Hand-over after my visit to the rehabilitation clinic

The clinic wants a knee orthosis for people relearning to walk: a hinged brace with a thigh cuff and a calf cuff, moved by the wearer's own leg. It must log the knee's angle and the activity of one thigh muscle. Past a limit set by the therapist, it passes a mild pulse from a nerve stimulator to the skin above and below the knee. They expect 50 a year, each fitted to one patient. Bought braces of this sort are beyond their budget, so ours should cost under €400 to make.

The first is for a right leg. Over soft liners, 3 to 8 mm thick, the thigh is 170 mm across and the calf 125 mm. The knee needs 115 mm of clear width. The clinic fits liners and 20 mm strap webbing itself.

- Length up to 530 mm; mass up to 850 g without straps and liners.
- No more than 100 mm from the leg's centre on the inner side, where the knees pass, and 125 mm on the outer.
- Free bending from straight to at least 90 degrees, with a firm end by 120, and by 10 degrees past straight under load.
- A stumble puts 134 N on the back of the shin, pushing forward at the calf cuff's upper edge.
- It goes on and off at any bend of a stiff knee, without the foot passing through.
- 12 hours' use on a charge, recharged within 10 hours. Nobody may be able to charge it while it is worn, and a fault or flat battery must end the pulse.
- Indoor and street use at 5 to 35 °C, with sweat and drips: IP22.
- The clinic changes the battery and skin contacts with hand tools.

We are a small orthopaedic workshop with sewing, thermoforming, laminating, turning, milling, printers, welding and an electronics bench. Our usual suppliers do castings, mouldings, sheet work, springs, rubber and circuit boards.

**Design reasoning**

## What a stumble does to the knee

The shin load sets the frame. With a hinge on each side of the knee, each side takes 67 N. I start the calf cuff 113 mm below the axis and the thigh cuff 94 mm above it, which leaves the kneecap free. At a stop, each hinge then holds 67 N × 0.113 m = 7.6 N m. This is a brief load. For printed PLA I allow 45 MPa once and 18 MPa for long.

The wearer is the motor, so no drive torque is needed. The bearings' seals should drag less than 0.1 N m each, still to be tested.

## Layout: four shells, four arms, two hinges

| Choice | Taken | Alternative | Why it loses |
|---|---|---|---|
| Frame | Printed PLA | Laminated carbon shells | A mould for every patient works against the €400 aim |
| Hinges | One on each side | One, on the outer side | The whole 134 N doubles the neck stress, and one thin bearing resists tilting poorly |
| Bearing | 6808, 40 × 52 × 7 mm | 6001, 12 × 28 × 8 mm | A stop inside it has a lever of about 8 mm: 470 N a flank instead of 260 N |
| Opening | Inner side pulls off along the knee's axis | Cuff halves on upright hinges | The two hinge lines align only with the knee straight |
| Knee angle | Difference between two inertial sensors | Encoder in a hinge | It needs room and alignment on the axis, where the stops are |
| Electronics | On the outer thigh | Belt box | Leads to both cuffs and all electrodes would hang free |

The cuffs are cylinders of 170 and 125 mm bore, with 5 and 6 mm walls. They are 150 and 120 mm tall, so the brace is 120 + 113 + 94 + 150 = 477 mm long. Large windows and vents save mass and let the skin breathe. Sixteen slots of 12 × 23 mm take the webbing.

## Parting at any bend

Each side of the brace has its own hinge. The inner side therefore comes away sideways whatever the knee's angle. Seven keys, 11 mm wide, click the seams together: three on the thigh and four on the calf. Their barbs bite 1.8 mm on the thigh and 1.0 mm on the stiffer calf. Both flanks of a barb are ramped and the half shells are the spring, so a pull on the window edges frees them. I estimate 24 N for the thigh and 55 N for the calf, to be tested. In wear the straps hold the seams shut.

## Stops that stay out of sight and out of the flesh

The lower arm ends in a 56 mm cup holding the bearing's outer ring. The upper arm's stub carries the inner ring. An aluminium bar, 12 × 2 mm, is screwed to the stub's end. It keeps the ring on, and its edges meet two wedges in the cup at 5 degrees past straight and at 95 degrees of bend.

Each flank takes 7.6 N m / (2 × 14.5 mm) ≈ 260 N. Over about 11 × 1.6 mm of contact that is 15 MPa. Two 5 mm pins, 31 mm apart, carry the moment into the stub at 7.6 N m / 31 mm ≈ 245 N each.

I arch the thigh's rear rim by 13 mm over a width of 90 mm. At 105 degrees of bend that would still leave only 12 mm between it and the calf's rear edge, and a fleshy leg would be pressed there in the last 5 degrees. The bend stop is therefore at 105 − 5 − 2 − 3 = 95, the 2 being estimated wind-up and the 3 a reserve. That leaves 35 mm, where a plain rim would leave 26.

## The necks are the weak link

- **Lower neck, 20 × 8 mm:** its highest moment is 80 mm from the load. 67 N × 80 mm / (8 × 20² / 6) = 10 MPa. The blends raise this; I estimate 15 MPa, to be tested. A neck of 5 mm would see 15 × 8 / 5 = 24 MPa, too much for someone who leans on the stops all day. The added 3 mm lie on the outside, so the knee keeps its width.
- **Upper neck, 17 × 6 mm:** at its upper end the lever is 147 mm. 67 N × 147 mm / (6 × 17² / 6) = 34 MPa in plain PLA, too near 45. Halving it by thickness alone takes a 12 mm neck. Instead I bed a 9 × 2 × 108 mm strip of hard 301 steel in a slot. By stiffness it takes about 77 percent of the moment, at 0.77 × 9.8 N m × 4.5 mm / 121.5 mm⁴ ≈ 280 MPa, where hard 301 yields at about 965. The PLA keeps about 0.23 × 34 = 8 MPa.

## Pulse, power and wet

Two relays in series stand between the stimulator and the pads. They are open at rest, so a reset or flat cell ends the pulse. A single relay could stick, or be held closed by a hung controller. Here either relay breaks the circuit alone, and a watchdog timer outside the controller releases both within a second of the program's last sign of life. They open by turns, one just before the other, so a stuck one shows as pulses that go on; the controller then keeps both open. It also opens both when an angle sensor stops answering or its readings freeze, since a broken knee cable would otherwise leave the last angle standing, and the pulse with it. It takes no limit above 90 degrees, so that the pulse comes before the bend stop.

One 3000 mAh cell feeds everything, the stimulator included; one cell and one charger also help the cost. The brace draws 190 mA, of which the second relay's coil takes 0.1 W / 3.3 V = 30 mA. A 2000 mAh cell would last 2000 / 190 = 10.5 hours when new. With a fifth lost to age, 12 hours take 12 × 190 / 0.8 = 2850 mAh, and this cell still lasts 3000 × 0.8 / 190 = 12.6 hours. That is only 5 percent over, before cold and the charge left at the regulator's cut-off are taken away. Charging at 400 mA takes 3000 / 400 = 7.5 hours, or about 8.5 with the slow finish. The charging socket faces the leg inside the thigh cuff, where nobody can reach it in wear.

The case slides between two rails on the outer thigh. It has a foam gasket, silicone grommets, and a drain and switch that face down. The stimulator lies above it, under a hood with a window for its keys. Skin contacts sit on 8 mm of soft foam, to reach through the liner.

Two cables cross the knee: the calf sensor's and one pad lead. They run in clips on the outer arms and bow behind the hinge, slackening as the knee bends. Ties at the clips take any pull.

## What each piece is made of

At 50 a year, no two legs alike, the frame must need no tooling. Printing asks for ramps instead of ledges, and for layers that run along the necks. Plain PLA softens in a hot car, so the printed pieces are of a heat-resisting grade, tempered before any milling.

| Pieces | Material | Process |
|---|---|---|
| Four cuff shells | Heat-resisting PLA | Printed standing on a rim, tempered |
| Four arms | Heat-resisting PLA | Printed lying, tempered; seats, stubs and stop wedges milled |
| Case, lid, sensor cover | Heat-resisting PLA | Printed, tempered |
| Retainer bars | Aluminium 5052-H32 | Laser-cut, drilled, reamed |
| Stays, snap rings | Stainless spring steel 301 | Laser-cut, tumbled |
| Gaskets, cushions | Foam | Laser-cut |
| Grommets | Silicone | Laser-cut |
| Carrier board | FR4 | Etched, populated, varnished |

Bought parts are the bearings, pins, screws, inserts, cell, stimulator, controller, relays, sensors, pads, switch, light pipe, charging socket and cable ties.

## Building and servicing it

1. Glue the stay into the upper arm and melt in the inserts.
2. Press the bearing on the stub, fit the bar, and glue its pins in flush.
3. Press on the lower arm and wind the snap ring into its groove. The ring keeps the bearing in if warm PLA loosens its grip.
4. Dowel, glue and screw the arms to their shells.
5. Fit the charging socket, cushions and electrodes to the outer side, then click the inner side on.
6. Fill the case, slide it between the rails, screw it down, plug in the leads and close the lid.
7. Fit the calf's sensor and cover, and tie the cables.

The cell is held by tape under six lid screws. Pads and cushions peel off.

## Against the brief

| Target | Verdict |
|---|---|
| Fit over liners | Met: 170 and 125 mm bores, though the front keys stand up to 1.2 mm into the soft liner |
| Knee width 115 mm | Met: 124 mm between the necks' ribs |
| Length 530 mm | Met: 477 mm |
| Mass 850 g | To be tested: 790 g is an estimate; printed solid, the brace would weigh about 1.1 kg, so the shells need sparse infill |
| 100 mm inner, 125 mm outer | Met: 90 and 109 mm |
| Bend to 90, end by 120 degrees | Met: stop at 95 |
| End by 10 degrees past straight, loaded | To be tested: stop at 5, plus an estimated 2 of wind-up |
| 134 N stumble | To be tested: margin of 45 / 15 = 3 at the lower necks |
| On and off at any bend | Met by the layout; pull forces to be tested |
| 12 hours' use | Not shown: 12.6 hours with a fifth of the cell lost to age, but without cold or cut-off; the draw and an aged cell are to be measured at 5 °C, and the draw cut if they fall short |
| Charge in 10 hours | Met: about 8.5 |
| No charging in wear | Met: the socket faces the leg |
| Pulse ends on a fault or flat battery | To be tested: in the planned circuit and program, a reset or flat cell opens both relays, the watchdog does so if the controller hangs, the controller if an angle sensor fails, and either relay is enough if the other sticks; each fault is to be tried on the first board |
| IP22, 5 to 35 °C | To be tested |
| Service with hand tools | Met: a 2 mm hex key opens the lid's six screws, the cell unplugs, and the skin contacts peel off |
| Log of angle and muscle, pulse at the therapist's limit | Not shown: sensors, controller and pads are in place; the software and the log's storage are still to be worked out, and the angle's accuracy tested |
| €400 | Not costed: parts and working hours must be priced before release; served by printing without moulds, a stock bearing and a single cell |

Four weak spots remain. The stops suit a stumble, not leaning on all day, until their wedges, at 15 MPa against the 18 for long, have passed a long load test. A fleshy leg may still be pressed between the rear rims, as the bend stop's place rests on estimates; it is to be tried on such a leg. Tempering shrinks the PLA and may change its strength; both are to be tested. The two hinge axes must agree within about 0.5 mm and 1 degree, which is why each arm's bearing seat is milled; the joints between them add their own error, so the axes are to be measured on the joined brace.

design.py (build123d, millimetres) builds the pieces and their assembly, and ends with product, the parts list, where each made piece names the folder of its shop programs. Its other words: bodies: what moves as one, the first standing still; joins: how the copies of a body hold; joints: a tree, each at 0 in the pose drawn; holds_by: the pair that keeps a setting, or hand, or load; flexible: thin and springy; stops: copies that meet at the end of a range; loops: pins that close a linkage; cables: drawn only; order: each copy with the way it comes from, and how far; show: about six seconds of the product at work; stands: false if it is held, hung or bolted down; comes_out: pulls right out; in_place: wound, tied or threaded where it sits; yearly: how many are made in a year; spec: the ratings, loads, sizes and flows of such a product. Part 1 of 2:

FILE: design.py
"""Printed knee orthosis for a right leg: two split cuffs, four arms and two ball-bearing hinges.

The front of the leg is -y and its outer side is -x; the shin swings toward +y. The wearer moves it.
A sensor on each cuff gives the knee's angle, and past a set limit two relays in series pass the stimulator's pulse to two skin pads.
Stops inside both hinges end the travel beyond that. The inner side pulls off along the knee's axis, at any bend of the knee.
Keys in the seams click the two sides together, and four hook-and-loop straps through the slots keep them so in wear.
The straps and liners, which a clinician fits, are left off.
"""
import functools
from math import cos, hypot, radians, sin, sqrt
from typing import NamedTuple

from build123d import *


BASE = (Align.CENTER, Align.CENTER, Align.MIN)
TOP = (Align.CENTER, Align.CENTER, Align.MAX)
INNER, OUTER = 1, -1  # the sides of the leg, as signs of x
FRONT, REAR = -1, 1  # the seams, as signs of y
PLAY, LEAD_IN = 0.3, 0.5  # between printed faces that slide together


class Cuff(NamedTuple):
    radius: float
    wall: float
    height: float
    front_window: tuple  # half width and half height of the oval
    rear_window: tuple
    slot_angle: float  # of the strap slots, from the hinge axis
    slot_inset: float  # from a rim to the middle of a slot
    barb: float  # height of the seam keys' barbs: the stiffer cuff has the lower ones

    @property
    def bore(self):
        return self.radius - self.wall

    @property
    def seam_y(self):
        return self.radius - self.wall / 2


class Arm(NamedTuple):
    way: int  # 1 runs up from the knee, -1 down
    length: float  # from the knee axis to the cuff
    radius: float  # outside of the yoke at the cuff
    lean: float  # of the yoke toward the leg, at the neck
    arch: tuple  # the yoke's edge from the neck to the tip, as (half width, distance from the cuff)
    head_d: float
    head_x: float  # the head's face toward the knee
    head_t: float
    neck_w: float
    neck_t: float
    blend_r: float
    lug_angle: float  # of the screws, from the hinge axis
    lug_h: float
    dowel_angles: tuple
    clip: float  # from the knee axis to the cable clip

    @property
    def neck(self):
        """From the knee axis to where the head's blends end."""
        return sqrt((self.head_d / 2 + self.blend_r) ** 2 - (self.neck_w / 2 + self.blend_r) ** 2)

    @property
    def clip_x(self):
        """The yoke's outer face at the cable clip or at the tie's far edge, whichever is nearer the leg, so that the tie lies close on it."""
        places = (self.clip, self.clip + CLIP_L / 2 + PLAY + TIE_W)
        return min(self.radius - self.lean * (self.length - place) / self.arch[0][1] for place in places)


class Screw(NamedTuple):
    """An ISO 10642 countersunk screw in a heat-set insert."""
    d: float
    clear: float
    head_d: float
    key: float

    @property
    def insert_d(self):
        return self.d + 1


# Cuffs
THIGH = Cuff(radius=90, wall=5, height=150, front_window=(61.5, 52.5), rear_window=(64, 53), slot_angle=39, slot_inset=16, barb=2)
CALF = Cuff(radius=68.5, wall=6, height=120, front_window=(47.5, 40), rear_window=(50, 40.5), slot_angle=40, slot_inset=15, barb=1.2)
WINDOW_FLARE, WINDOW_LAND = 4.5, 1
SKIN_BEVEL, CUP_EDGE_SPAN = 0.5, 290  # on the edges that bear on the leg
RELIEF_W, RELIEF_H = 90, 13  # the thigh's lower rim is arched behind the knee, clear of the calf's at the deepest bend
RIM_BEVELS, RIM_BEVEL_SPAN = (0.8, 2), 34  # inside and outside on those two rims; the calf's between its yokes' tips
VENT_BEVEL, VENT_CORNER_R = 1.6, 1.8
SLOT_W, SLOT_H = 12, 23  # for 20 mm webbing
VENT_L, VENT_W, VENT_SLOPE, VENT_MIDDLE, VENT_PITCH = 34.5, 10, 54, (-7, 83.5), 33
ARC_R, ARC_W, ARC_START, ARC_SWEEP, ARC_MIDDLE, ARC_STEP = 19.5, 11.5, 66, 130, (3, 50.5), (15, -30.5)
HEX_FLATS, HEX_TURN, HEX_RISE = 24, 20, 34.5

# Rails on the outer thigh
RAIL_REACH, RAIL_SPAN, RAIL_T, LIP_W, LIP_T = 97, 88, 4, 3, 3.5
RAIL_SLOT_X, RAIL_SLOT_W, RAIL_SLOT_L = 84.5, 5, 140

# Seams: a bead in each rear band of the thigh, and seven keys that a pull on the windows' edges draws out
BEAD_D, BEAD_ROOM, BEAD_NECK, BEAD_SEAT, BEADS = 4.8, 3.5, 4, 2, ((14, 20), (130, 145))
KEY_L, KEY_W, KEY_PLAY, KEY_ROOM = 12, 11, 0.2, 0.6
KEY_DEPTHS = {FRONT: (-1.2, 1.2), REAR: (0.3, 2)}  # of a key's back and face, from the side of the wall in which it lies
BARB_AT, BARB_LAND, KEY_TIP = 4, 1, 1.2

# Bearing 6808-2RS
BEARING_BORE, BEARING_D, BEARING_W, BEARING_EDGE = 40, 52, 7, 0.3
INNER_RING_D, OUTER_RING_BORE, SEAL_T, SEAL_INSET = 43, 49.4, 0.8, 0.1
BALLS, BALL_D, BALL_PLAY, CAGE = 20, 3.9, 0.02, (1.6, 1)
BALL_CIRCLE_R = (INNER_RING_D + OUTER_RING_BORE) / 4

ARM_T, YOKE_SPAN, ARCH_BEVEL, TIP_LAND = 5, 144, 0.6, 2.5
CUP_X, CUP_T, HINGE_GAP = 62.5, 13.8, 5.2
UPPER = Arm(way=1, length=94, radius=THIGH.radius, lean=2, head_d=47, head_x=CUP_X + CUP_T + HINGE_GAP, head_t=ARM_T, neck_w=17, neck_t=6, blend_r=8,
            lug_angle=49, lug_h=8, dowel_angles=(-24, 24), clip=59,
            arch=((8.5, 60), (11.5, 49), (17.5, 39), (27.5, 29), (40, 20), (60, 10.5), (75, 4.5), (87, 1.2)))
LOWER = Arm(way=-1, length=113, radius=CALF.radius - 1, lean=-3, head_d=56, head_x=CUP_X, head_t=8, neck_w=20, neck_t=8, blend_r=12,
            lug_angle=57, lug_h=6.2, dowel_angles=(-24, 0, 24), clip=84,
            arch=((10, 72), (13, 55), (17, 45), (22.5, 35), (30, 25), (39, 16), (48, 9.5), (56, 5.5), (66, 2)))
LUG_D, LUG_SPOT_D = 4.6, 6.5
RIB_W, RIB_H, RIB_INSET = 0.8, 0.4, 0.9  # three fine ribs across each neck
DOWEL_D, DOWEL_L, GLUE_GAP = 2, 16, 0.1  # ISO 2338
STAY_W, STAY_T, STAY_L, STAY_ROOM = 9, 2, 108, 0.5  # the strip that takes the stops' moment through an upper neck
STAY_X, STAY_LEAN, STAY_SINK = 87.2, 2.6, 1  # its slot's mouth in the yoke's top, its lean in degrees, and its end below the mouth
CLIP_W, CLIP_H, CLIP_L, CLIP_FLOOR, CLIP_ROOM, CLIP_GAP, CLIP_SLOPE = 10, 6.2, 10, 1.2, (6.2, 3.4), 2.6, 2.3
CABLE_LIFT, SENSOR_CABLE_Y, PAD_LEAD_Y = CLIP_FLOOR + CLIP_ROOM[1] / 2, 1.3, -1.3  # in the clips
TIE_W, TIE_T, TIE_LOOP, TIE_HEAD = 2.5, 1.2, (5.4, 3), (3.5, 4.5, 4.5)  # cable tie

# Inside the hinge
PRESS = 0.1  # interference of both bearing seats
CUP_FLOOR, CUP_SHOULDER_D, CUP_MOUTH_D, CUP_BEVEL, STUB_STEP_D = 2.6, 49.6, 52.2, 0.4, 42.5
RETAINER_W, RETAINER_T, RETAINER_SCREW_R, RUNNING_GAP = 12, 2, 8, 0.4
BEARING_X = CUP_X + CUP_FLOOR + RUNNING_GAP + RETAINER_T
GROOVE_D, GROOVE_W = 53.2, 0.6  # for the snap ring
RING_D, RING_BORE, RING_T, RING_GAP, RING_TIP = 53.5, 49.8, 0.5, 23, 1  # free: it springs into the groove
PAST_STRAIGHT, FLEXION = 5, 95  # the stops: the retainer is a bar, which swings between two low wedges in the cup
WEDGE_TIP_R, WEDGE_ROOT_R, WEDGE_TURN = 1.5, 2.5, 90 - (FLEXION - PAST_STRAIGHT) / 2  # turned from +y toward +z
STOP_PIN_D, STOP_PIN_L, STOP_PIN_R, STOP_PIN_FIT = 5, 14, 15.5, 0.03  # ISO 2338: two take the stops' moment from the bar into the stub
STOP_PIN_ROOM = 0.5  # under each pin, so that the longest that ISO 2338 allows still goes in flush with the bar
STOP_PIN_DEPTH = STOP_PIN_L - RETAINER_T + STOP_PIN_ROOM

# Fasteners
M3, M2_5 = Screw(d=3, clear=3.4, head_d=6.72, key=2), Screw(d=2.5, clear=2.9, head_d=5.6, key=1.5)
SCREW_L, INSERT_L, INSERT_HOLE_L = 8, 5.7, 7
TAPPING_D, TAPPING_PILOT, TAPPING_CLEAR, TAPPING_HEAD = 2.2, 1.8, 2.5, (4.2, 1.8)  # pan-head screws for plastics
LUG_SCREW_L, LUG_PILOT_L, BOARD_SCREW_L, IMU_SCREW_L, POD_SCREW_L = 16, 11, 8, 6, 13

# Case between the rails: x toward the front, y up, z away from the leg
CASE_X, CASE_SHIFT, CASE_Z = THIGH.radius + PLAY, 4.5, 55  # its floor, and its middle behind the rails' and above the cuff's lower rim
CASE_W, CASE_L, CASE_H, CASE_R, CASE_WALL, CASE_FLOOR = 63, 124, 15, 5, 2, 2.8
LID_T, LID_BEVEL, LID_LIP, HOOD_L, FINGER_W = 2.4, 1.8, 2.2, 30, 14
LID_SCREW_SPAN, LID_SCREW_ROWS, LID_BOSS, LID_PAD_D = 51, (-56, -2, 68), 8, 6.4
GASKET_T, GASKET_GAP = 1.5, 1  # free and squeezed
TAB_SPAN, TAB_L, TABS_Y = RAIL_SPAN - 2 * RAIL_T - 2 * PLAY, 20, (-52, 29, 84)
CASE_SCREW_SPAN, CASE_BOSS_D, CASE_BOSS_BEVEL = 62, 9.5, 0.8
FENCE_T, FENCE_H, POST_D, POST_H, PILOT_SKIN = 1.6, 3, 5, 5.4, 0.8
STIMULATOR, STIMULATOR_Y, BUTTON_D, BUTTON_H, BUTTON_PITCH = (40, 30, 11), 78, 7, 0.8, 11
CELL, CELL_AT, CELL_PLAY = (52, 50, 10), (-2.5, 34.2), 0.8  # 105050 pouch cell with its protection board
CELL_FENCE_SPAN, CELL_FENCE_L = 40, 8  # one on each side of the thigh's sensor
IMU, IMU_HOLES, IMU_HOLE_D = (16, 21, 1.6), ((5.5, -7.7), (5.5, 7.7)), 3
IMU_AT, IMU_POST_H = (2, -1), 1.6  # the thigh's lies across the case, half under the board
IMU_CHIP, IMU_SOCKET, IMU_SOCKET_X = (4, 4, 0.9), (6, 4.3, 2.9), -2.5  # JST SH socket
SWITCH_AT, SWITCH_BODY, SWITCH_BEZEL = (-13.5, 9), (13.5, 8.5, 9), (15, 10, 1.5)  # KCD11 rocker switch in the lower wall
SWITCH_ROCKER, SWITCH_LUG, SWITCH_LUG_PITCH = (11, 6.5, 2.5), (0.6, 3.7, 3.5), 5
GROMMET_H, GROMMET_MARGIN, GROMMET_LAP, CHEEK_T, DRAIN_D = 8, 5, 1.5, 1.2, 2
PIPE_D, PIPE_L, PIPE_HEAD = 3, 7, (4, 0.6)  # light pipe

# Carrier board, about its own middle
BOARD_W, BOARD_L, BOARD_T, BOARD_R, BOARD_AT = 49, 46, 1.6, 1, (-4.5, -25)
BOSS_NOTCH, SWITCH_NOTCH = (8, 4.5), (23.5, 6.5)  # in its two rear corners
BOARD_HOLES = [(-21, -12.5), (-21, 15.5), (-1, -12.8), (21, 19.8)]
BOARD_TOP = CASE_FLOOR + POST_H + BOARD_T
PLUG_Z, PAD_PITCH = BOARD_TOP + 2.1, 4
SOCKETS = {"cell": (12.5, BOARD_L / 2), "thigh sensor": (-11.3, BOARD_L / 2), "switch": (-7.5, SWITCH_NOTCH[1] - BOARD_L / 2),
           "calf sensor": (5.5, -BOARD_L / 2), "pads": (18, -BOARD_L / 2),
           "stimulator": (BOARD_W / 2, -5.5), "muscle": (BOARD_W / 2, 4.5), "power": (BOARD_W / 2, 12.7)}
CONTROLLER_AT, RELAYS_AT, LAMP_AT = (-13, 1.5), ((7.5, -4.5), (7.5, 5)), (-0.3, 8)
CONTROLLER, CONTROLLER_SHIELD, USB_C, USB_OVERHANG = (21, 17.8, 1.2), (10.5, 12.5, 2), (7.3, 9, 3.2), 1.2
RELAY = (10, 6.5, 5.2)

# On the skin and on the calf; angles run from +x
CUSHION, CUSHION_SINK, LEAD_HOLE_D, LEAD_DROP = (22, 36, 8), 0.3, 7, 9  # foam under each electrode, with a hole for its plug
PAD = (20, 36, 1.5)
THIGH_PAD, CALF_PAD, EMG_AT = (163, 112, -90), (203, 99, 0), (203, 121, 0)  # angle, height on the shell, and turn
EMG, ELECTRODE, ELECTRODE_PITCH = (22, 35, 3), (14, 5, 0.5), 11
CHARGER_AT, CHARGER_D, CHARGER_L, CHARGER_FLANGE, CHARGER_SINK = (203, 61), 8, 4, (10, 1), 1.6  # magnetic charging socket
POD_AT, POD_W, POD_L, POD_H, POD_R, POD_WALL = (157, 99), 21, 34, 8, 3, 1.6
POD_SEAT, POD_POST_H, POD_IMU_Y, POD_PILOT_L = 2.5, 1.2, 3.5, 7
SENSOR_CABLE_D, SIGNAL_LEAD_D, PAD_LEAD_D, CELL_LEAD_D, CELL_PITCH = 3, 2, 1.6, 1.2, 2
SWITCH_LEAD_D = 0.8  # AWG 28, for the contacts of a JST SH plug

KNEE_Z = CALF.height + LOWER.length
THIGH_Z = KNEE_Z + UPPER.length


def polar(radius, angle):
    return radius * cos(radians(angle)), radius * sin(radians(angle))


def radial(angle, z=0, radius=0):
    """An upright plane that faces away from the leg, at an angle from +x."""
    return Plane(origin=(*polar(radius, angle), z), x_dir=(*polar(1, angle + 90), 0), z_dir=(*polar(1, angle), 0))


def level(z, way):
    """A horizontal plane that faces up (1) or down (-1)."""
    return Plane(origin=(0, 0, z), x_dir=(1, 0, 0), z_dir=(0, 0, way))


def mouths(part, cuff, *radii):
    """The edges round the openings in those faces of a cuff's wall that have these radii."""
    walls = [face for face in part.faces().filter_by(GeomType.CYLINDER) if face.area > cuff.radius * cuff.height]
    edges = [edge for face in walls for wire in face.inner_wires() for edge in wire.edges()]
    return [edge for edge in edges if round(hypot((edge @ 0.5).X, (edge @ 0.5).Y), 1) in radii]


def dowel_places(arm, side):
    return [(side * x, y) for x, y in (polar(arm.radius - ARM_T / 2, angle) for angle in arm.dowel_angles)]


def lug_places(arm, side):
    """A screw toward each seam; the inner lower arm has the rear one only."""
    angles = (arm.lug_angle,) if arm is LOWER and side == INNER else (-arm.lug_angle, arm.lug_angle)
    return [(side * x, y) for x, y in (polar(arm.radius - ARM_T / 2, angle) for angle in angles)]


def rim(cuff):
    """The rim of a shell that meets its arm, facing out of the shell."""
    return level(0, -1) if cuff is THIGH else level(cuff.height, 1)


def seam_keys(cuff):
    """Each key's seam, the side that bears it, and its plane: x the way it goes in, y into the wall.
    Front keys lie on the leg's side of the wall and rear keys in its outer face; their bearers alternate, so that neither half can shift.
    The arched band behind the knee has its bead only."""
    low = (cuff.height / 2 - cuff.front_window[1] - WINDOW_FLARE) / 2
    keys = [(FRONT, INNER, 0, low), (FRONT, OUTER, 0, cuff.height - low)]
    if cuff is THIGH:
        keys += [(REAR, INNER, -BEAD_SEAT, BEADS[-1][1] - KEY_W / 2 - LEAD_IN)]
    else:
        keys += [(REAR, OUTER, 0, low), (REAR, INNER, 0, cuff.height - low - RIM_BEVELS[1] / 2)]
    for seam, bearer, x, z in keys:
        yield seam, bearer, Plane(origin=(x, cuff.radius if seam == REAR else -cuff.bore, z), x_dir=(-bearer, 0, 0), z_dir=(0, 0, bearer))


def cushion_seat(cuff, angle, z, turn):
    """The flat floor of a cushion's recess, facing the leg."""
    return radial(angle, z, cuff.bore + CUSHION_SINK).location * Rot(Z=turn) * Rot(Y=180)


def on_board(x, y):
    return x + BOARD_AT[0], y + BOARD_AT[1]


CASE_PLANE = Plane(origin=(-CASE_X, CASE_SHIFT, CASE_Z), x_dir=(0, -1, 0), z_dir=(-1, 0, 0))
POD_PLANE = radial(*POD_AT, CALF.radius + POD_SEAT)
CHARGER_PLANE = radial(*CHARGER_AT, THIGH.bore + CHARGER_SINK)
CASE_SCREWS = [(CASE_SHIFT + side * CASE_SCREW_SPAN / 2, TABS_Y[-1]) for side in (-1, 1)]
LID_SCREWS = [(side * LID_SCREW_SPAN / 2, y) for side in (-1, 1) for y in LID_SCREW_ROWS]
BOARD_POSTS = [on_board(*hole) for hole in BOARD_HOLES]
IMU_POSTS = [(IMU_AT[0] + y, IMU_AT[1] - x) for x, y in IMU_HOLES]
POD_SCREWS = [(x, POD_IMU_Y + y) for x, y in IMU_HOLES]  # the calf's module has its socket downward
POD_CABLE_Z = POD_POST_H + IMU[2] + IMU_SOCKET[2] / 2
RETAINER_SCREWS, STOP_PINS = ([(-r, 0), (r, 0)] for r in (RETAINER_SCREW_R, STOP_PIN_R))  # as (y, z)
STAY_MOUTH = Pos(STAY_X, 0, UPPER.length) * Rot(Y=STAY_LEAN) * Plane.YZ.location  # in the inner arm; the stay runs along -y

# The two grommets: the plane of the wall's inner face, and each lead's place along that wall and its diameter
FOOT_WALL = Plane(origin=(0, CASE_WALL - CASE_L / 2, 0), x_dir=(1, 0, 0), z_dir=(0, -1, 0))
SIDE_WALL = Plane(origin=(CASE_W / 2 - CASE_WALL, 0, 0), x_dir=(0, 1, 0), z_dir=(1, 0, 0))
FOOT_LEADS = [(on_board(*SOCKETS["calf sensor"])[0], SENSOR_CABLE_D), *[(on_board(*SOCKETS["pads"])[0] + i * PAD_PITCH / 2, PAD_LEAD_D) for i in (-1, 1)]]
SIDE_WAYS = {"stimulator": ("stimulator", 0), "muscle": ("muscle", 0), "charger": ("power", -PAD_PITCH / 2), "stimulator's supply": ("power", PAD_PITCH / 2)}
SIDE_LEADS = [(on_board(*SOCKETS[socket])[1] + aside, SIGNAL_LEAD_D) for socket, aside in SIDE_WAYS.values()]


# ---------------------------------------------------------------- shells

def window(cuff, way, half_w, half_h):
    """An oval opening in front (-1) or behind (1): square to the outer face for a short land, then flared toward the skin above and below."""
    outside, land, inside = cuff.radius + WINDOW_LAND / 2, cuff.radius - WINDOW_LAND, cuff.bore - WINDOW_LAND / 4

    def oval(radius, rise, flat_at=None):
        """Wrapped on a cylinder, or flat at a distance from the leg's axis."""
        width = half_w * max(radius, land) / cuff.radius
        points = [(width * x, way * (flat_at or sqrt(radius ** 2 - (width * x) ** 2)), cuff.height / 2 + (half_h + rise) * z)
                  for x, z in (polar(1, angle) for angle in range(90, 450, 10))]
        return Wire(Edge.make_spline(points, periodic=True, parameters=list(range(len(points) + 1))))

    return Solid.make_loft([oval(outside, 0, outside + 1), oval(outside, 0), oval(land, 0), oval(inside, WINDOW_FLARE), oval(inside, WINDOW_FLARE, cuff.wall)], ruled=True)


def slanting_vents():
    """Three rows of three, less the middle one."""
    with BuildPart(mode=Mode.PRIVATE) as cutter:
        with BuildSketch(Plane.YZ):
            with Locations(VENT_MIDDLE):
                with Locations(*[(i * VENT_PITCH, j * VENT_PITCH) for i in (-1, 0, 1) for j in (-1, 0, 1) if i or j]):
                    RectangleRounded(VENT_L, VENT_W, VENT_CORNER_R, rotation=VENT_SLOPE)
        extrude(amount=THIGH.radius + 1)
    return cutter.part


def arc_vents():
    """Three arcs that step down toward the back."""
    with BuildPart(mode=Mode.PRIVATE) as cutter:
        with BuildSketch(Plane.YZ):
            with BuildLine(mode=Mode.PRIVATE):
                path = CenterArc((0, 0), ARC_R, ARC_START, ARC_SWEEP)
            with Locations(*[Vector(ARC_MIDDLE) + Vector(ARC_STEP) * i for i in (-1, 0, 1)]):
                SlotArc(path, ARC_W)
        extrude(amount=CALF.radius + 1)
    return cutter.part


def hexagon_vents():
    """Four hexagons in a diamond, each with a corner toward the middle."""
    with BuildPart(mode=Mode.PRIVATE) as cutter:
        for turn, rise in ((-HEX_TURN, 0), (HEX_TURN, 0), (0, -HEX_RISE), (0, HEX_RISE)):
            with BuildSketch(radial(180 + turn, CALF.height / 2 + rise, CALF.bore - CALF.wall)) as hexagon:
                RegularPolygon(HEX_FLATS / 2, 6, major_radius=False, rotation=30 if rise else 0)
                fillet(hexagon.vertices(), VENT_CORNER_R)
            extrude(amount=2 * CALF.wall + 1)
    return cutter.part


def key_outline(cuff, seam):
    """A seam key from above: a tongue whose barb is ramped both ways, gently to go in and at 45 degrees to come out. The half shells are its spring."""
    back, face = KEY_DEPTHS[seam]
    heel = -round(sqrt(cuff.bore ** 2 - (cuff.bore + back) ** 2)) - 1 if seam == FRONT else -BEAD_SEAT - BEAD_ROOM - 1 if cuff is THIGH else -1
    crest, tip = BARB_AT + cuff.barb, back + LEAD_IN
    with BuildSketch(mode=Mode.PRIVATE) as key:
        Polygon((heel, back), (crest, back), (KEY_L, tip), (KEY_L, tip + KEY_TIP), (crest + BARB_LAND, face + cuff.barb), (crest, face + cuff.barb),
                (BARB_AT, face), (heel, face), align=None)
    return key.sketch


def catch_outline(cuff, seam):
    """The pocket that takes a key, with a lead-in at its mouth and a groove for the barb."""
    floor, edge, end = KEY_DEPTHS[seam][1] + KEY_PLAY, BARB_AT - KEY_PLAY / 2, KEY_L + KEY_ROOM
    with BuildSketch(mode=Mode.PRIVATE) as pocket:
        Polygon((0, -cuff.wall), (end, -cuff.wall), (end, floor), (edge + cuff.barb + BARB_LAND + KEY_ROOM, floor + cuff.barb), (edge + cuff.barb, floor + cuff.barb),
                (edge, floor), (2 * LEAD_IN, floor), (0, floor + LEAD_IN), align=None)
    return pocket.sketch


def bead_outline(side):
    """The thigh's rear seam from above: the inner shell's round bead on a short neck, or the hollow seat for it on the outer shell."""
    with BuildSketch(mode=Mode.PRIVATE) as bead:
        with Locations((side * (BEAD_ROOM + 1), THIGH.seam_y)):
            Rectangle(BEAD_ROOM + 1 - BEAD_SEAT * (side == OUTER), BEAD_NECK, align=(Align.MAX if side == INNER else Align.MIN, Align.CENTER))
        with Locations((0, THIGH.seam_y)):
            Circle(BEAD_D / 2, mode=Mode.ADD if side == INNER else Mode.SUBTRACT)
    return bead.sketch


def half_shell(cuff, arm, side, vents=None):
    """Half a cuff, cut through its two windows, with its slots, vents, seams and the holes for its arm."""
    middle = 0 if side == INNER else 180
    with BuildPart() as shell:
        Cylinder(cuff.radius, cuff.height, rotation=(0, 0, middle + 180), align=BASE)
        Cylinder(cuff.bore, cuff.height, rotation=(0, 0, middle + 180), align=BASE, mode=Mode.SUBTRACT)
        free_rim = shell.faces().sort_by(Axis.Z)[-1 if cuff is THIGH else 0]
        chamfer(free_rim.inner_wires()[0].edges(), SKIN_BEVEL)

        # Behind the knee the thigh's rim is arched, and both rims are bevelled
        if cuff is THIGH:
            with BuildSketch(Plane.XZ):
                with BuildLine():
                    arch = SagittaArc((-RELIEF_W / 2, 0), (RELIEF_W / 2, 0), RELIEF_H)
                    Line(arch @ 0, arch @ 1)
                make_face()
            extrude(amount=-cuff.radius - 1, mode=Mode.SUBTRACT)
            for radius, bevel in zip((cuff.bore, cuff.radius), RIM_BEVELS):
                chamfer([edge for edge in shell.edges().filter_by(GeomType.BSPLINE) if abs(hypot((edge @ 0.5).X, (edge @ 0.5).Y) - radius) < PLAY], bevel)
        else:
            with BuildSketch(Plane.XZ.rotated((0, 0, 90 - RIM_BEVEL_SPAN / 2))):
                for radius, bevel in zip((cuff.bore, cuff.radius), RIM_BEVELS):
                    with Locations((radius, cuff.height)):
                        RegularPolygon(bevel, 4)
            revolve(axis=Axis.Z, revolution_arc=RIM_BEVEL_SPAN, mode=Mode.SUBTRACT)

        add([window(cuff, FRONT, *cuff.front_window), window(cuff, REAR, *cuff.rear_window)], mode=Mode.SUBTRACT)
        split(bisect_by=Plane.YZ, keep=Keep.TOP if side == INNER else Keep.BOTTOM)

        # Four strap slots and the vents, with broken edges
        levels = (cuff.slot_inset, cuff.height - cuff.slot_inset)
        with BuildSketch(*[radial(middle + turn, z) for turn in (-cuff.slot_angle, cuff.slot_angle) for z in levels]):
            SlotOverall(SLOT_H, SLOT_W, rotation=90)
        extrude(amount=cuff.radius + 1, mode=Mode.SUBTRACT)
        if vents:
            add(vents, mode=Mode.SUBTRACT)
        chamfer(mouths(shell.part, cuff, cuff.radius, cuff.bore if vents else cuff.radius), VENT_BEVEL)

        # The thigh's rear seam: a bead in each band, the upper one under a notch
        if cuff is THIGH:
            with Locations((0, cuff.seam_y)):
                Box(2 * BEAD_ROOM, 2 * cuff.wall, cuff.height, align=BASE, mode=Mode.SUBTRACT)
            for foot, top in BEADS:
                with BuildSketch(Plane.XY.offset(foot)):
                    add(bead_outline(side))
                extrude(amount=top - foot)

        # Keys and their catches
        for seam, bearer, plane in seam_keys(cuff):
            with BuildSketch(plane):
                add(key_outline(cuff, seam) if side == bearer else catch_outline(cuff, seam))
            if side == bearer:
                extrude(amount=KEY_W / 2, both=True)
            else:
                extrude(amount=KEY_W / 2 + LEAD_IN, both=True, mode=Mode.SUBTRACT)

        # Holes for the arm's dowels and screws
        with Locations(rim(cuff)):
            with Locations(*dowel_places(arm, side)):
                Hole((DOWEL_D + GLUE_GAP) / 2, DOWEL_L / 2)
            with Locations(*lug_places(arm, side)):
                Hole(TAPPING_PILOT / 2, LUG_PILOT_L)
    return shell.part


def cushion_recess(cuff, place, through):
    """The recess for an electrode's cushion, and behind it, if asked for, a hole that passes the plug."""
    with BuildPart(mode=Mode.PRIVATE) as recess:
        with Locations(cushion_seat(cuff, *place)):
            Box(CUSHION[0] + 2 * PLAY, CUSHION[1] + 2 * PLAY, cuff.wall, align=BASE)
            if through:
                with Locations((0, -LEAD_DROP)):
                    Cylinder(LEAD_HOLE_D / 2, cuff.wall - CUSHION_SINK / 2, align=TOP)
    return recess.part


@functools.cache
def make_inner_thigh_shell():
    return half_shell(THIGH, UPPER, INNER, slanting_vents())


@functools.cache
def make_inner_calf_shell():
    return half_shell(CALF, LOWER, INNER, arc_vents())


@functools.cache
def make_outer_thigh_shell():
    blank, recesses = half_shell(THIGH, UPPER, OUTER), [cushion_recess(THIGH, place, True) for place in (THIGH_PAD, EMG_AT)]
    with BuildPart() as shell:
        # Two rails, each with a lip and a long slot
        with BuildSketch():
            with Locations((-RAIL_REACH, RAIL_SPAN / 2)):
                Rectangle(RAIL_REACH, RAIL_T, align=(Align.MIN, Align.MAX))
                Rectangle(LIP_T, RAIL_T + LIP_W, align=(Align.MIN, Align.MAX))
            mirror(about=Plane.XZ)
        extrude(amount=THIGH.height)
        with Locations((-RAIL_SLOT_X, 0, THIGH.height / 2)):
            Box(RAIL_SLOT_W, RAIL_SPAN, RAIL_SLOT_L, mode=Mode.SUBTRACT)
        with BuildSketch(CASE_PLANE):  # two bosses for the case's screws, bevelled so that it rides up on them
            with Locations(*CASE_SCREWS):
                Circle(CASE_BOSS_D / 2)
        extrude(amount=-3 * THIGH.wall)
        chamfer(shell.edges().filter_by(GeomType.CIRCLE).group_by(Axis.X)[0], CASE_BOSS_BEVEL)
        Cylinder(THIGH.radius - 1, THIGH.height, align=BASE, mode=Mode.SUBTRACT)
        add(blank)
        with Locations(CASE_PLANE):
            with Locations(*CASE_SCREWS):
                Hole(M3.insert_d / 2, INSERT_HOLE_L)

        # Seats for the cushions of the pad and the muscle sensor, and for the charging socket, which faces the leg
        add(recesses, mode=Mode.SUBTRACT)
        with Locations(CHARGER_PLANE):
            Cylinder((CHARGER_FLANGE[0] + PLAY) / 2, THIGH.wall, align=TOP, mode=Mode.SUBTRACT)
            Cylinder((CHARGER_D + PLAY) / 2, CHARGER_L, align=BASE, mode=Mode.SUBTRACT)
    return shell.part


@functools.cache
def make_outer_calf_shell():
    blank, recess = half_shell(CALF, LOWER, OUTER, hexagon_vents()), cushion_recess(CALF, CALF_PAD, False)
    with BuildPart() as shell:
        add(blank)
        add(recess, mode=Mode.SUBTRACT)
        # Flat seat and two posts for the calf's sensor
        with BuildSketch(POD_PLANE):
            RectangleRounded(POD_W, POD_L, POD_R)
        extrude(amount=-POD_SEAT - 1)
        with Locations(POD_PLANE):
            with Locations(*POD_SCREWS):
                Cylinder(POST_D / 2, POD_POST_H, align=BASE)
                Hole(TAPPING_PILOT / 2, POD_PILOT_L)
    return shell.part


# ---------------------------------------------------------------- arms, about the middle of the knee

def arm_body(arm):
    """Half a yoke, its cranked neck and a flat head, on the inner side."""
    cuff_z, waist_z, neck_z = (arm.way * z for z in (arm.length, arm.length - arm.arch[0][1], arm.neck))
    waist_r, waist_w = arm.radius - arm.lean, 2 * arm.arch[0][0]
    with BuildPart() as body:
        # Yoke: a slightly conical wall, trimmed to the arch
        with BuildSketch(Plane.XZ.rotated((0, 0, -YOKE_SPAN / 2))):
            with BuildLine():
                Polyline((arm.radius - ARM_T, cuff_z), (arm.radius, cuff_z), (waist_r, waist_z), (waist_r - arm.neck_t, waist_z), close=True)
            make_face()
        revolve(axis=Axis.Z, revolution_arc=YOKE_SPAN)
        with BuildSketch(Plane.YZ):
            with BuildLine():
                arch = Spline(*[(y, cuff_z - arm.way * drop) for y, drop in arm.arch])
                Polyline(arch @ 1, (arm.arch[-1][0], cuff_z), (0, cuff_z))
                Line(arch @ 0, (0, waist_z))
                mirror(about=Plane.YZ)
            make_face()
        extrude(amount=arm.radius + arm.neck_t, mode=Mode.INTERSECT)
        waist = body.faces().sort_by(Axis.Z)[0 if arm is UPPER else -1]
        skin_side = body.edges().filter_by(GeomType.BSPLINE).sort_by(SortBy.LENGTH)[-4:-2]
        chamfer(skin_side, ARCH_BEVEL)  # a nozzle can't lay the sharp edge

        # Neck: two shallow facets lead from the curved yoke to the flat head, without a step
        sections, crank = [waist], arm.head_x + arm.head_t - waist_r
        for along, share in ((1 / 2, 1 / 3), (1, 1)):
            middle = (waist_r - arm.neck_t / 2 + crank * share, 0, waist_z + (neck_z - waist_z) * along)
            sections.append(Face.make_rect(arm.neck_t, waist_w + (arm.neck_w - waist_w) * along, Plane(origin=middle)))
        loft(sections, ruled=True)
        with Locations(*[section.center() for section in sections]):  # a fine rib across both broad faces at each joint of the facets
            Box(arm.neck_t + 2 * RIB_H, waist_w - 2 * RIB_INSET, RIB_W)

        # Head, blended into the neck
        touch = Vector(arm.neck_w / 2 + arm.blend_r, neck_z).normalized() * (arm.head_d / 2)
        with BuildSketch(Plane.YZ.offset(arm.head_x)):
            with BuildLine():
                RadiusArc(touch, (arm.neck_w / 2, neck_z), arm.way * arm.blend_r)
                mirror(about=Plane.YZ)
                Line((arm.neck_w / 2, neck_z), (-arm.neck_w / 2, neck_z))
                ThreePointArc(touch, (0, -arm.way * arm.head_d / 2), (-touch.X, touch.Y))
            make_face()
        extrude(amount=arm.head_t)
    return body.part


def with_lugs(blank, arm, side):
    """An arm with the lugs for its screws, and its dowel holes."""
    with BuildPart() as part:
        add(blank)
        with Locations(level(arm.way * arm.length, -arm.way)):
            with Locations(*[(x, -arm.way * y) for x, y in lug_places(arm, side)]):
                Cylinder(LUG_D / 2, arm.lug_h, align=BASE)
                Hole(TAPPING_CLEAR / 2, arm.lug_h + 1)
                with Locations((0, 0, arm.lug_h)):
                    Cylinder(LUG_SPOT_D / 2, ARM_T, align=BASE, mode=Mode.SUBTRACT)
            with Locations(*dowel_places(arm, side)):
                Hole((DOWEL_D + GLUE_GAP) / 2, DOWEL_L / 2 + 1)
    return part.part


def outer_arm(inner_arm, arm):
    """The mirror image of an inner arm, with a clip for the two knee cables. The thick one snaps in last and shuts the thin one in."""
    with BuildPart() as part:
        mirror(inner_arm, about=Plane.YZ)
        with BuildSketch(Plane(origin=(-arm.clip_x, 0, arm.way * arm.clip), x_dir=(0, 1, 0), z_dir=(0, 0, 1))) as clip:
            with Locations((0, -1)):
                Rectangle(CLIP_W, CLIP_H + 1, align=(Align.CENTER, Align.MIN))
            chamfer(clip.vertices().group_by(Axis.Y)[-1], 1)
            with BuildSketch(mode=Mode.PRIVATE) as room:  # sloped under the long lip, which is printed without support
                with Locations((0, CABLE_LIFT)):
                    Rectangle(*CLIP_ROOM)
                chamfer(room.vertices().group_by(Axis.Y)[-1].sort_by(Axis.X)[0], CLIP_SLOPE)
            add(room.sketch, mode=Mode.SUBTRACT)
            with Locations((SENSOR_CABLE_Y, CABLE_LIFT)):
                Rectangle(CLIP_GAP, CLIP_H, align=(Align.CENTER, Align.MIN), mode=Mode.SUBTRACT)
        extrude(amount=CLIP_L / 2, both=True)
    return part.part


def stop_room():
    """The room in the cup's floor that the retainer sweeps. It leaves two wedges on the x axis, which are rooted in the floor and in the wall."""
    half_angle, reach = 90 - (FLEXION + PAST_STRAIGHT) / 2, CUP_SHOULDER_D / 2
    with BuildSketch(mode=Mode.PRIVATE) as room:
        Circle(reach)
        with PolarLocations(RETAINER_W / 2 / sin(radians(half_angle)), 2):
            Polygon((0, 0), polar(reach, -half_angle), polar(reach, half_angle), align=None, mode=Mode.SUBTRACT)
        fillet(room.vertices().sort_by_distance((0, 0, 0))[2:], WEDGE_ROOT_R)
        fillet(room.vertices().sort_by_distance((0, 0, 0))[:2], WEDGE_TIP_R)
    return room.sketch


@functools.cache
def upper_arm():
    blank, step, seat_r = arm_body(UPPER), BEARING_X + BEARING_W, (BEARING_BORE + PRESS) / 2
    with BuildPart() as arm:
        add(blank)
        # Stub for the 6808's inner ring, with a step that touches that ring only
        with BuildSketch():
            with BuildLine():
                Polyline((BEARING_X, 0), (BEARING_X, seat_r - LEAD_IN), (BEARING_X + LEAD_IN, seat_r), (step, seat_r), (step, STUB_STEP_D / 2),
                         (UPPER.head_x, STUB_STEP_D / 2), (UPPER.head_x, 0), close=True)
            make_face()
        revolve(axis=Axis.X)
        # The neck keeps its thickness as far as the step
        with Locations((UPPER.head_x, 0, 0)):
            Box(UPPER.neck_t - ARM_T, UPPER.neck_w, UPPER.neck, align=(Align.MAX, Align.CENTER, Align.MIN))
        # Holes for the retainer's inserts and pins, and the stay's slot from the yoke's top down into the disc
        with Locations(Plane.YZ.offset(BEARING_X)):
            with Locations(*RETAINER_SCREWS):
                Hole(M2_5.insert_d / 2, INSERT_HOLE_L)
            with Locations(*STOP_PINS):
                Hole((STOP_PIN_D + GLUE_GAP) / 2, STOP_PIN_DEPTH)
        with Locations(STAY_MOUTH):
            Box(STAY_W + STAY_ROOM, 2 * (STAY_SINK + STAY_L), STAY_T + STAY_ROOM, mode=Mode.SUBTRACT)
        # The yoke's rear tip ends where the cuff's arch begins
        with BuildSketch(Plane.XZ.shift_origin((RELIEF_W / 2, 0, UPPER.length))):
            Polygon((0, 0), (-RELIEF_W / 2, 0), (-RELIEF_W / 2, -UPPER.lug_h), (UPPER.lug_h - TIP_LAND, -UPPER.lug_h), (0, -TIP_LAND), align=None)
        extrude(amount=-UPPER.radius, mode=Mode.SUBTRACT)
    return arm.part


@functools.cache
def lower_arm():
    blank, floor, groove, mouth = arm_body(LOWER), BEARING_X - RUNNING_GAP, BEARING_X + BEARING_W, CUP_X + CUP_T
    seat_r, groove_r, mouth_r = (BEARING_D - PRESS) / 2, GROOVE_D / 2, CUP_MOUTH_D / 2
    with BuildPart() as arm:
        add(blank)
        with BuildSketch(Plane.YZ.offset(CUP_X)):
            Circle(LOWER.head_d / 2)
        extrude(amount=CUP_T)
        # The edge toward the knee is broken as far as the neck
        with BuildSketch(Plane.XY.rotated((90 - CUP_EDGE_SPAN / 2, 0, 0))):
            with Locations((CUP_X, LOWER.head_d / 2)):
                RegularPolygon(SKIN_BEVEL, 4)
        revolve(axis=Axis.X, revolution_arc=CUP_EDGE_SPAN, mode=Mode.SUBTRACT)
        # Seat for the 6808's outer ring, between a shoulder that touches that ring only and the snap ring's groove
        with BuildSketch():
            with BuildLine():
                Polyline((floor, 0), (floor, CUP_SHOULDER_D / 2), (BEARING_X, CUP_SHOULDER_D / 2), (BEARING_X, seat_r), (groove, seat_r),
                         (groove, groove_r), (groove + GROOVE_W, groove_r), (groove + GROOVE_W, mouth_r),
                         (mouth - CUP_BEVEL, mouth_r), (mouth, mouth_r + CUP_BEVEL), (mouth, 0), close=True)
            make_face()
        revolve(axis=Axis.X, mode=Mode.SUBTRACT)
        # Room for the retainer to swing from stop to stop
        with BuildSketch(Plane.YZ.offset(floor)):
            add(stop_room(), rotation=WEDGE_TURN)
        extrude(amount=-RETAINER_T, mode=Mode.SUBTRACT)
    return arm.part


def make_inner_upper_arm():
    return with_lugs(upper_arm(), UPPER, INNER)


def make_inner_lower_arm():
    return with_lugs(lower_arm(), LOWER, INNER)


def make_outer_upper_arm():
    return with_lugs(outer_arm(upper_arm(), UPPER), UPPER, OUTER)


def make_outer_lower_arm():
    return with_lugs(outer_arm(lower_arm(), LOWER), LOWER, OUTER)


def retainer_outline():
    with BuildSketch(mode=Mode.PRIVATE) as outline:
        Circle(STUB_STEP_D / 2)
        Rectangle(2 * STUB_STEP_D, RETAINER_W, mode=Mode.INTERSECT)
        fillet([corner for corner in outline.vertices() if abs(corner.Y) > PLAY], LEAD_IN)
    return outline.sketch


def make_retainer():
    """A bar whose ends keep the bearing's inner ring on its stub, and whose edges meet the cup's wedges as the knee's stops"""
    with BuildPart() as bar:
        with BuildSketch():
            add(retainer_outline())
        extrude(amount=RETAINER_T)
        with Locations(*[(x, y, RETAINER_T) for x, y in RETAINER_SCREWS]):
            CounterSinkHole(M2_5.clear / 2, M2_5.head_d / 2, counter_sink_angle=90)
        with Locations(*STOP_PINS):
            Hole((STOP_PIN_D + STOP_PIN_FIT) / 2)
    return bar.part


def make_stay():
    """Bedded in epoxy from an upper yoke's top to beyond the knee's axis. Its nose is bevelled to go in, and lets the spare glue by"""
    with BuildPart() as stay:
        with BuildSketch() as strip:
            Rectangle(STAY_W, STAY_L, align=(Align.CENTER, Align.MAX))
            chamfer(strip.vertices().group_by(Axis.Y)[0], STAY_T)
        extrude(amount=STAY_T)
    return stay.part


def make_snap_ring():
    """Keeps the bearing's outer ring in its cup. It goes on over the disc, with its gap at the neck, and a pick lifts it out by its undercut tips"""
    with BuildPart() as ring:
        with BuildSketch():
            Circle(RING_D / 2)
            Circle(RING_BORE / 2, mode=Mode.SUBTRACT)
            with Locations((0, RING_BORE / 2 - 4 * RING_TIP)):
                Trapezoid(RING_GAP, 6 * RING_TIP, 120, align=(Align.CENTER, Align.MIN), mode=Mode.SUBTRACT)
        extrude(amount=RING_T)
    return ring.part


# ---------------------------------------------------------------- housings, seals and board

def case_room(inset=0):
    """The inside of the case, between four of the bosses for the lid's screws."""
    with BuildSketch(mode=Mode.PRIVATE) as room:
        Rectangle(CASE_W - 2 * (CASE_WALL + inset), CASE_L - 2 * (CASE_WALL + inset))
        with Locations(*LID_SCREWS):
            Rectangle(LID_BOSS + 2 * inset, LID_BOSS + 2 * inset, mode=Mode.SUBTRACT)
        fillet(room.vertices(), BOARD_R)
    return room.sketch


def grommet_outline(leads, margin=0, height=GROMMET_H):
    """A strip that hangs from the top of a wall and spans these leads."""
    first, last = leads[0][0], leads[-1][0]
    with BuildSketch(mode=Mode.PRIVATE) as strip:
        with Locations(((first + last) / 2, CASE_H)):
            Rectangle(last - first + 2 * (GROMMET_MARGIN + margin), height, align=(Align.CENTER, Align.MAX))
    return strip.sketch


def make_case():
    bay_w, bay_l = (size + 2 * (PLAY + FENCE_T) for size in STIMULATOR[:2])
    cell_w, cell_l = (size + 2 * CELL_PLAY for size in CELL[:2])
    with BuildPart() as case:
        # Floor, with a bay for the stimulator and three pairs of tabs that run behind the rails' lips and back the rails against a knock
        with BuildSketch():
            with Locations(*[(CASE_SHIFT, y) for y in TABS_Y]):
                RectangleRounded(TAB_SPAN, TAB_L, 2)
            with Locations((0, STIMULATOR_Y + bay_l / 2)):
                RectangleRounded(bay_w, STIMULATOR_Y, FENCE_T, align=(Align.CENTER, Align.MAX))
            with Locations((0, TABS_Y[-1])):
                Rectangle(CASE_W, TABS_Y[-1], align=(Align.CENTER, Align.MAX))
        extrude(amount=CASE_FLOOR)
        # Walls, which run on beside the stimulator as two bosses
        with BuildSketch():
            with Locations((0, -CASE_L / 2)):
                RectangleRounded(CASE_W, CASE_L + LID_SCREW_ROWS[-1] + LID_SCREW_ROWS[0], CASE_R, align=(Align.CENTER, Align.MIN))
        extrude(amount=CASE_H)
        with BuildSketch(Plane.XY.offset(CASE_FLOOR)):
            add(case_room())
            with Locations((0, CASE_L / 2)):
                Rectangle(bay_w - 2 * FENCE_T, bay_l, align=(Align.CENTER, Align.MIN))
        extrude(amount=CASE_H, mode=Mode.SUBTRACT)

        # Fences round the stimulator, and below and beside the cell
        with BuildSketch(Plane.XY.offset(CASE_FLOOR)):
            with Locations((0, STIMULATOR_Y)):
                RectangleRounded(bay_w, bay_l, FENCE_T)
                Rectangle(bay_w - 2 * FENCE_T, bay_l - 2 * FENCE_T, mode=Mode.SUBTRACT)
            with Locations((CELL_AT[0] + (cell_w + FENCE_T) / 2, CELL_AT[1])):
                Rectangle(FENCE_T, CELL[1] / 2)
            with Locations((CELL_AT[0], CELL_AT[1] - (cell_l + FENCE_T) / 2)):
                with GridLocations(CELL_FENCE_SPAN, 0, 2, 1):
                    Rectangle(CELL_FENCE_L, FENCE_T)
        extrude(amount=FENCE_H)

        # Posts for the board, with blind holes, and for the thigh's sensor, whose screws plug theirs
        for posts, height, skin in ((BOARD_POSTS, POST_H, PILOT_SKIN), (IMU_POSTS, IMU_POST_H, 0)):
            with Locations(*[(x, y, CASE_FLOOR + height) for x, y in posts]):
                Cylinder(POST_D / 2, height, align=TOP)
                Hole(TAPPING_PILOT / 2, CASE_FLOOR + height - skin)

        # A notch for each grommet, which slides down between two cheeks; the inner cheek stops under the lid's lip
        for wall, leads in ((FOOT_WALL, FOOT_LEADS), (SIDE_WALL, SIDE_LEADS)):
            with BuildSketch(wall):
                add(grommet_outline(leads, CHEEK_T, CASE_H))
            extrude(amount=CASE_WALL + CHEEK_T)
            with BuildSketch(wall):
                with Locations((0, GASKET_GAP - LID_LIP - PLAY)):
                    add(grommet_outline(leads, CHEEK_T, CASE_H - CASE_FLOOR))
            extrude(amount=-CHEEK_T)
            with BuildSketch(wall):
                add(grommet_outline(leads))
            extrude(amount=CASE_WALL, mode=Mode.SUBTRACT)
            with BuildSketch(wall.offset(-CHEEK_T)):
                add(grommet_outline(leads, -GROMMET_LAP, GROMMET_H - GROMMET_LAP))
            extrude(amount=CASE_WALL + 2 * CHEEK_T, mode=Mode.SUBTRACT)

        # The switch's cut-out and a hole that drains the case and lets the sounder out, both facing down
        with BuildSketch(FOOT_WALL):
            with Locations(SWITCH_AT):
                Rectangle(SWITCH_BODY[0] + PLAY, SWITCH_BODY[1] + PLAY)
            with Locations((FOOT_LEADS[1][0], CASE_FLOOR + DRAIN_D / 2 + PLAY)):
                Circle(DRAIN_D / 2)
        extrude(amount=CASE_WALL + CHEEK_T, both=True, mode=Mode.SUBTRACT)

        with Locations(*[(x, y, CASE_H) for x, y in LID_SCREWS]):
            Hole(M3.insert_d / 2, INSERT_HOLE_L)
        with Locations(*[(x, y, CASE_FLOOR) for x, y in CASE_SCREWS]):
            CounterSinkHole(M3.clear / 2, M3.head_d / 2, counter_sink_angle=90)
    return case.part

def make_lid():
    """It runs on over the stimulator as a hood, with a window in which a finger reaches all three keys and a knock doesn't."""
    with BuildPart() as lid:
        with BuildSketch():
            with Locations((0, HOOD_L / 2)):
                RectangleRounded(CASE_W, CASE_L + HOOD_L, CASE_R)
        extrude(amount=LID_T)
        with BuildSketch():
            with Locations((0, STIMULATOR_Y)):
                SlotCenterToCenter(2 * BUTTON_PITCH, FINGER_W)
        extrude(amount=LID_T, mode=Mode.SUBTRACT)
        chamfer(lid.faces().sort_by(Axis.Z)[-1].edges(), LID_BEVEL)
        with BuildSketch():  # a lip that centres it in the case, and passes the controller's own socket
            add(case_room(PLAY))
            add(case_room(PLAY + FENCE_T), mode=Mode.SUBTRACT)
            with Locations((-CASE_W / 2, on_board(*CONTROLLER_AT)[1])):
                Rectangle(LID_BOSS + CASE_WALL, CONTROLLER[1], mode=Mode.SUBTRACT)
        extrude(amount=-LID_LIP)
        with Locations(*LID_SCREWS):  # pads that set the gasket's squeeze
            Cylinder(LID_PAD_D / 2, GASKET_GAP, align=TOP)
        with Locations((0, 0, LID_T)):
            with Locations(*LID_SCREWS):
                CounterSinkHole(M3.clear / 2, M3.head_d / 2, counter_sink_angle=90)
            with Locations(on_board(*LAMP_AT)):
                Hole((PIPE_D + PLAY / 2) / 2)
    return lid.part


def gasket(width, length, radius, wall):
    """Self-adhesive closed-cell foam, drawn at its free thickness."""
    with BuildPart() as frame:
        with BuildSketch():
            RectangleRounded(width, length, radius)
            RectangleRounded(width - 2 * wall, length - 2 * wall, radius - wall, mode=Mode.SUBTRACT)
        extrude(amount=GASKET_T)
    return frame.part


def make_gasket():
    return gasket(CASE_W, CASE_L, CASE_R, CASE_WALL)


def make_sensor_gasket():
    return gasket(POD_W, POD_L, POD_R, POD_WALL)


def grommet(leads):
    """It grips its leads. The knife cuts through which they are laid in, plugs and all, are left undrawn"""
    with BuildPart() as strip:
        with BuildSketch():
            add(grommet_outline(leads))
            for place, diameter in leads:
                with Locations((place, PLUG_Z)):
                    Circle(diameter / 2, mode=Mode.SUBTRACT)
        extrude(amount=CASE_WALL)
    return strip.part


def make_foot_grommet():
    return grommet(FOOT_LEADS)


def make_side_grommet():
    return grommet(SIDE_LEADS)


def make_cushion():
    """Soft open-cell foam. Through a window in the liner it presses an electrode on skin that lies 3 to 8 mm off the wall."""
    with BuildPart() as cushion:
        with BuildSketch():
            RectangleRounded(*CUSHION[:2], 2)
            with Locations((0, -LEAD_DROP)):
                Circle(LEAD_HOLE_D / 2, mode=Mode.SUBTRACT)
        extrude(amount=CUSHION[2])
    return cushion.part


def make_sensor_cover():
    """Its two pillars clamp the calf's sensor on the shell's posts, and set the gasket's squeeze. Its one opening faces down: the cable's notch, which also drains it."""
    board_top = POD_POST_H + IMU[2]
    with BuildPart() as cover:
        with BuildSketch(Plane.XY.offset(GASKET_GAP)):
            RectangleRounded(POD_W, POD_L, POD_R)
        extrude(amount=POD_H - GASKET_GAP)
        chamfer(cover.edges().group_by(Axis.Z)[-1], LEAD_IN)
        with BuildSketch():
            RectangleRounded(POD_W - 2 * POD_WALL, POD_L - 2 * POD_WALL, POD_R - POD_WALL)
        extrude(amount=POD_H - POD_WALL, mode=Mode.SUBTRACT)
        with BuildSketch(Plane.XZ.offset(POD_L / 2)):
            with Locations((IMU_SOCKET_X, POD_CABLE_Z / 2)):
                SlotCenterToCenter(POD_CABLE_Z, SENSOR_CABLE_D + PLAY, rotation=90)
        extrude(amount=-POD_WALL, mode=Mode.SUBTRACT)
        with Locations(*[(x, y, board_top) for x, y in POD_SCREWS]):
            Cylinder(POST_D / 2, POD_H - board_top, align=BASE)
            Hole(TAPPING_CLEAR / 2)
    return cover.part


def board_outline():
    with BuildSketch(mode=Mode.PRIVATE) as outline:
        Rectangle(BOARD_W, BOARD_L)
        for end, (width, length) in ((1, BOSS_NOTCH), (-1, SWITCH_NOTCH)):
            with Locations((-BOARD_W / 2, end * BOARD_L / 2)):
                Rectangle(2 * width, 2 * length, mode=Mode.SUBTRACT)
        fillet(outline.vertices(), BOARD_R)
    return outline.sketch


def make_board():
    with BuildPart() as board:
        with BuildSketch():
            add(board_outline())
        extrude(amount=BOARD_T)
        with Locations(*BOARD_HOLES):
            Hole(TAPPING_CLEAR / 2)
    return board.part


# ---------------------------------------------------------------- bought parts

def make_bearing_ring(bore, outside):
    with BuildPart() as ring:
        Cylinder(outside / 2, BEARING_W, align=BASE)
        Hole(bore / 2)
        seats = (BEARING_BORE / 2, BEARING_D / 2)
        chamfer([edge for edge in ring.edges().filter_by(GeomType.CIRCLE) if round(edge.radius, 1) in seats], BEARING_EDGE)
        with Locations((0, 0, BEARING_W / 2)):
            Torus(BALL_CIRCLE_R, BALL_D / 2 + BALL_PLAY, mode=Mode.SUBTRACT)
    return ring.part


def make_bearing_balls():
    with BuildPart() as balls:
        Cylinder(BALL_CIRCLE_R + CAGE[0] / 2, CAGE[1])
        Hole(BALL_CIRCLE_R - CAGE[0] / 2)
        with PolarLocations(BALL_CIRCLE_R, BALLS, start_angle=180 / BALLS):
            Sphere(BALL_D / 2)
    return balls.part


def make_bearing_seal():
    with BuildPart() as seal:
        Cylinder(OUTER_RING_BORE / 2, SEAL_T, align=BASE)
        Hole(INNER_RING_D / 2)
    return seal.part


def make_pin(diameter, length):
    with BuildPart() as pin:
        Cylinder(diameter / 2, length, align=BASE)
        chamfer(pin.edges().filter_by(GeomType.CIRCLE), diameter / 10)
    return pin.part


def make_insert(size):
    with BuildPart() as insert:
        Cylinder(size.insert_d / 2, INSERT_L, align=TOP)
        Hole(size.d / 2)
    return insert.part


def make_countersunk_screw(size):
    with BuildPart() as screw:
        Cylinder(size.d / 2, SCREW_L, align=TOP)
        Cone(size.d / 2, size.head_d / 2, (size.head_d - size.d) / 2, align=TOP)
        with BuildSketch():
            RegularPolygon(size.key / 2, 6, major_radius=False)
        extrude(amount=-0.6 * size.key, mode=Mode.SUBTRACT)
    return screw.part


def make_tapping_screw(length):
    head_d, head_h = TAPPING_HEAD
    with BuildPart() as screw:
        Cylinder(head_d / 2, head_h, align=BASE)
        fillet(screw.edges().sort_by(Axis.Z)[-1], head_h / 2.5)
        Cylinder(TAPPING_D / 2, length, align=TOP)
        chamfer(screw.edges().sort_by(Axis.Z)[0], TAPPING_D / 2.5)
        with BuildSketch(Plane.XY.offset(head_h)):  # cross recess
            for turn in (0, 90):
                Rectangle(head_d / 2, 0.5, rotation=turn)
        extrude(amount=-head_h / 2, mode=Mode.SUBTRACT)
    return screw.part


def make_inertial_sensor():
    with BuildPart() as sensor:
        Box(*IMU, align=BASE)
        with Locations(*IMU_HOLES):
            Hole(IMU_HOLE_D / 2)
        with Locations((0, 0, IMU[2])):
            Box(*IMU_CHIP, align=BASE)
        with Locations((IMU_SOCKET_X, (IMU_SOCKET[1] - IMU[1]) / 2, IMU[2])):
            Box(*IMU_SOCKET, align=BASE)
    return sensor.part


def make_muscle_sensor():
    """An amplifier behind three dry electrodes."""
    with BuildPart() as sensor:
        Box(*EMG, align=BASE)
        with Locations((0, 0, EMG[2])):
            with GridLocations(0, ELECTRODE_PITCH, 1, 3):
                Box(*ELECTRODE, align=BASE)
    return sensor.part


def make_pad():
    with BuildPart() as pad:
        with BuildSketch():
            RectangleRounded(*PAD[:2], 2)
        extrude(amount=PAD[2])
    return pad.part


def make_charging_socket():
    """Its contacts face -z."""
    with BuildPart() as socket:
        Cylinder(CHARGER_D / 2, CHARGER_L, align=BASE)
        Cylinder(CHARGER_FLANGE[0] / 2, CHARGER_FLANGE[1], align=TOP)
        with Locations((0, 0, -CHARGER_FLANGE[1])):
            with GridLocations(CHARGER_D / 3, 0, 2, 1):
                Hole(CHARGER_D / 8, PLAY)
    return socket.part


def make_switch():
    """The panel's face is at z = 0."""
    with BuildPart() as switch:
        Box(*SWITCH_BEZEL, align=BASE)
        Box(*SWITCH_BODY, align=TOP)
        with Locations((0, 0, SWITCH_BEZEL[2])):
            Box(*SWITCH_ROCKER, align=BASE)
        chamfer(switch.edges().filter_by(Axis.Y).group_by(Axis.Z)[-1], 1)
        with Locations((0, 0, -SWITCH_BODY[2])):
            with GridLocations(SWITCH_LUG_PITCH, 0, 2, 1):
                Box(*SWITCH_LUG, align=TOP)
    return switch.part


def make_light_pipe():
    with BuildPart() as pipe:
        Cylinder(PIPE_D / 2, PIPE_L, align=TOP)
        Cylinder(PIPE_HEAD[0] / 2, PIPE_HEAD[1], align=BASE)
    return pipe.part


def make_stimulator():
    with BuildPart() as unit:
        Box(*STIMULATOR, align=BASE)
        fillet(unit.edges().filter_by(Axis.Z), 4)
        fillet(unit.edges().group_by(Axis.Z)[-1], 2)
        with Locations((0, 0, STIMULATOR[2])):  # weaker, on, stronger
            with GridLocations(BUTTON_PITCH, 0, 3, 1):
                Cylinder(BUTTON_D / 2, BUTTON_H, align=BASE)
    return unit.part


def make_cell():
    with BuildPart() as cell:
        Box(*CELL, align=BASE)
        fillet(cell.edges().filter_by(Axis.X), 2)
    return cell.part


def make_controller():
    with BuildPart() as module:
        with BuildSketch():
            RectangleRounded(*CONTROLLER[:2], 2)
        extrude(amount=CONTROLLER[2])
        with Locations((2, 0, CONTROLLER[2])):
            Box(*CONTROLLER_SHIELD, align=BASE)
        with BuildSketch(Plane(origin=(-CONTROLLER[0] / 2 - USB_OVERHANG, 0, CONTROLLER[2] + USB_C[2] / 2), x_dir=(0, 1, 0), z_dir=(1, 0, 0))):
            RectangleRounded(*USB_C[1:], 1.3)
            RectangleRounded(USB_C[1] - 0.6, USB_C[2] - 0.6, 1, mode=Mode.SUBTRACT)
        extrude(amount=USB_C[0])
    return module.part


def make_cable_tie():
    """Drawn tight round the two knee cables"""
    with BuildPart() as tie:
        with BuildSketch():
            SlotOverall(TIE_LOOP[0] + 2 * TIE_T, TIE_LOOP[1] + 2 * TIE_T)
        extrude(amount=TIE_W)
        with Locations((TIE_LOOP[0] / 2 + TIE_T / 2, 0)):
            Box(*TIE_HEAD, align=(Align.MIN, Align.CENTER, Align.MIN))
        with BuildSketch():
            SlotOverall(*TIE_LOOP)
        extrude(amount=TIE_W, mode=Mode.SUBTRACT)
    return tie.part


def make_relay():
    with BuildPart() as relay:
        Box(*RELAY, align=BASE)
    return relay.part


# ---------------------------------------------------------------- places

SIDES = (INNER, OUTER)
ON_THIGH, ON_KNEE = Pos(Z=THIGH_Z), Pos(Z=KNEE_Z)
ON_CASE, ON_POD = ON_THIGH * CASE_PLANE.location, POD_PLANE.location
ON_BOARD, ON_LID = ON_CASE * Pos(*BOARD_AT, BOARD_TOP), ON_CASE * Pos(Z=CASE_H + GASKET_GAP)
ON_IMU = ON_CASE * Pos(*IMU_AT, CASE_FLOOR + IMU_POST_H) * Rot(Z=-90)
ON_SWITCH = ON_CASE * FOOT_WALL.location * Pos(*SWITCH_AT, CASE_WALL)
CUSHIONS = [ON_THIGH * cushion_seat(THIGH, *THIGH_PAD), ON_THIGH * cushion_seat(THIGH, *EMG_AT), cushion_seat(CALF, *CALF_PAD)]
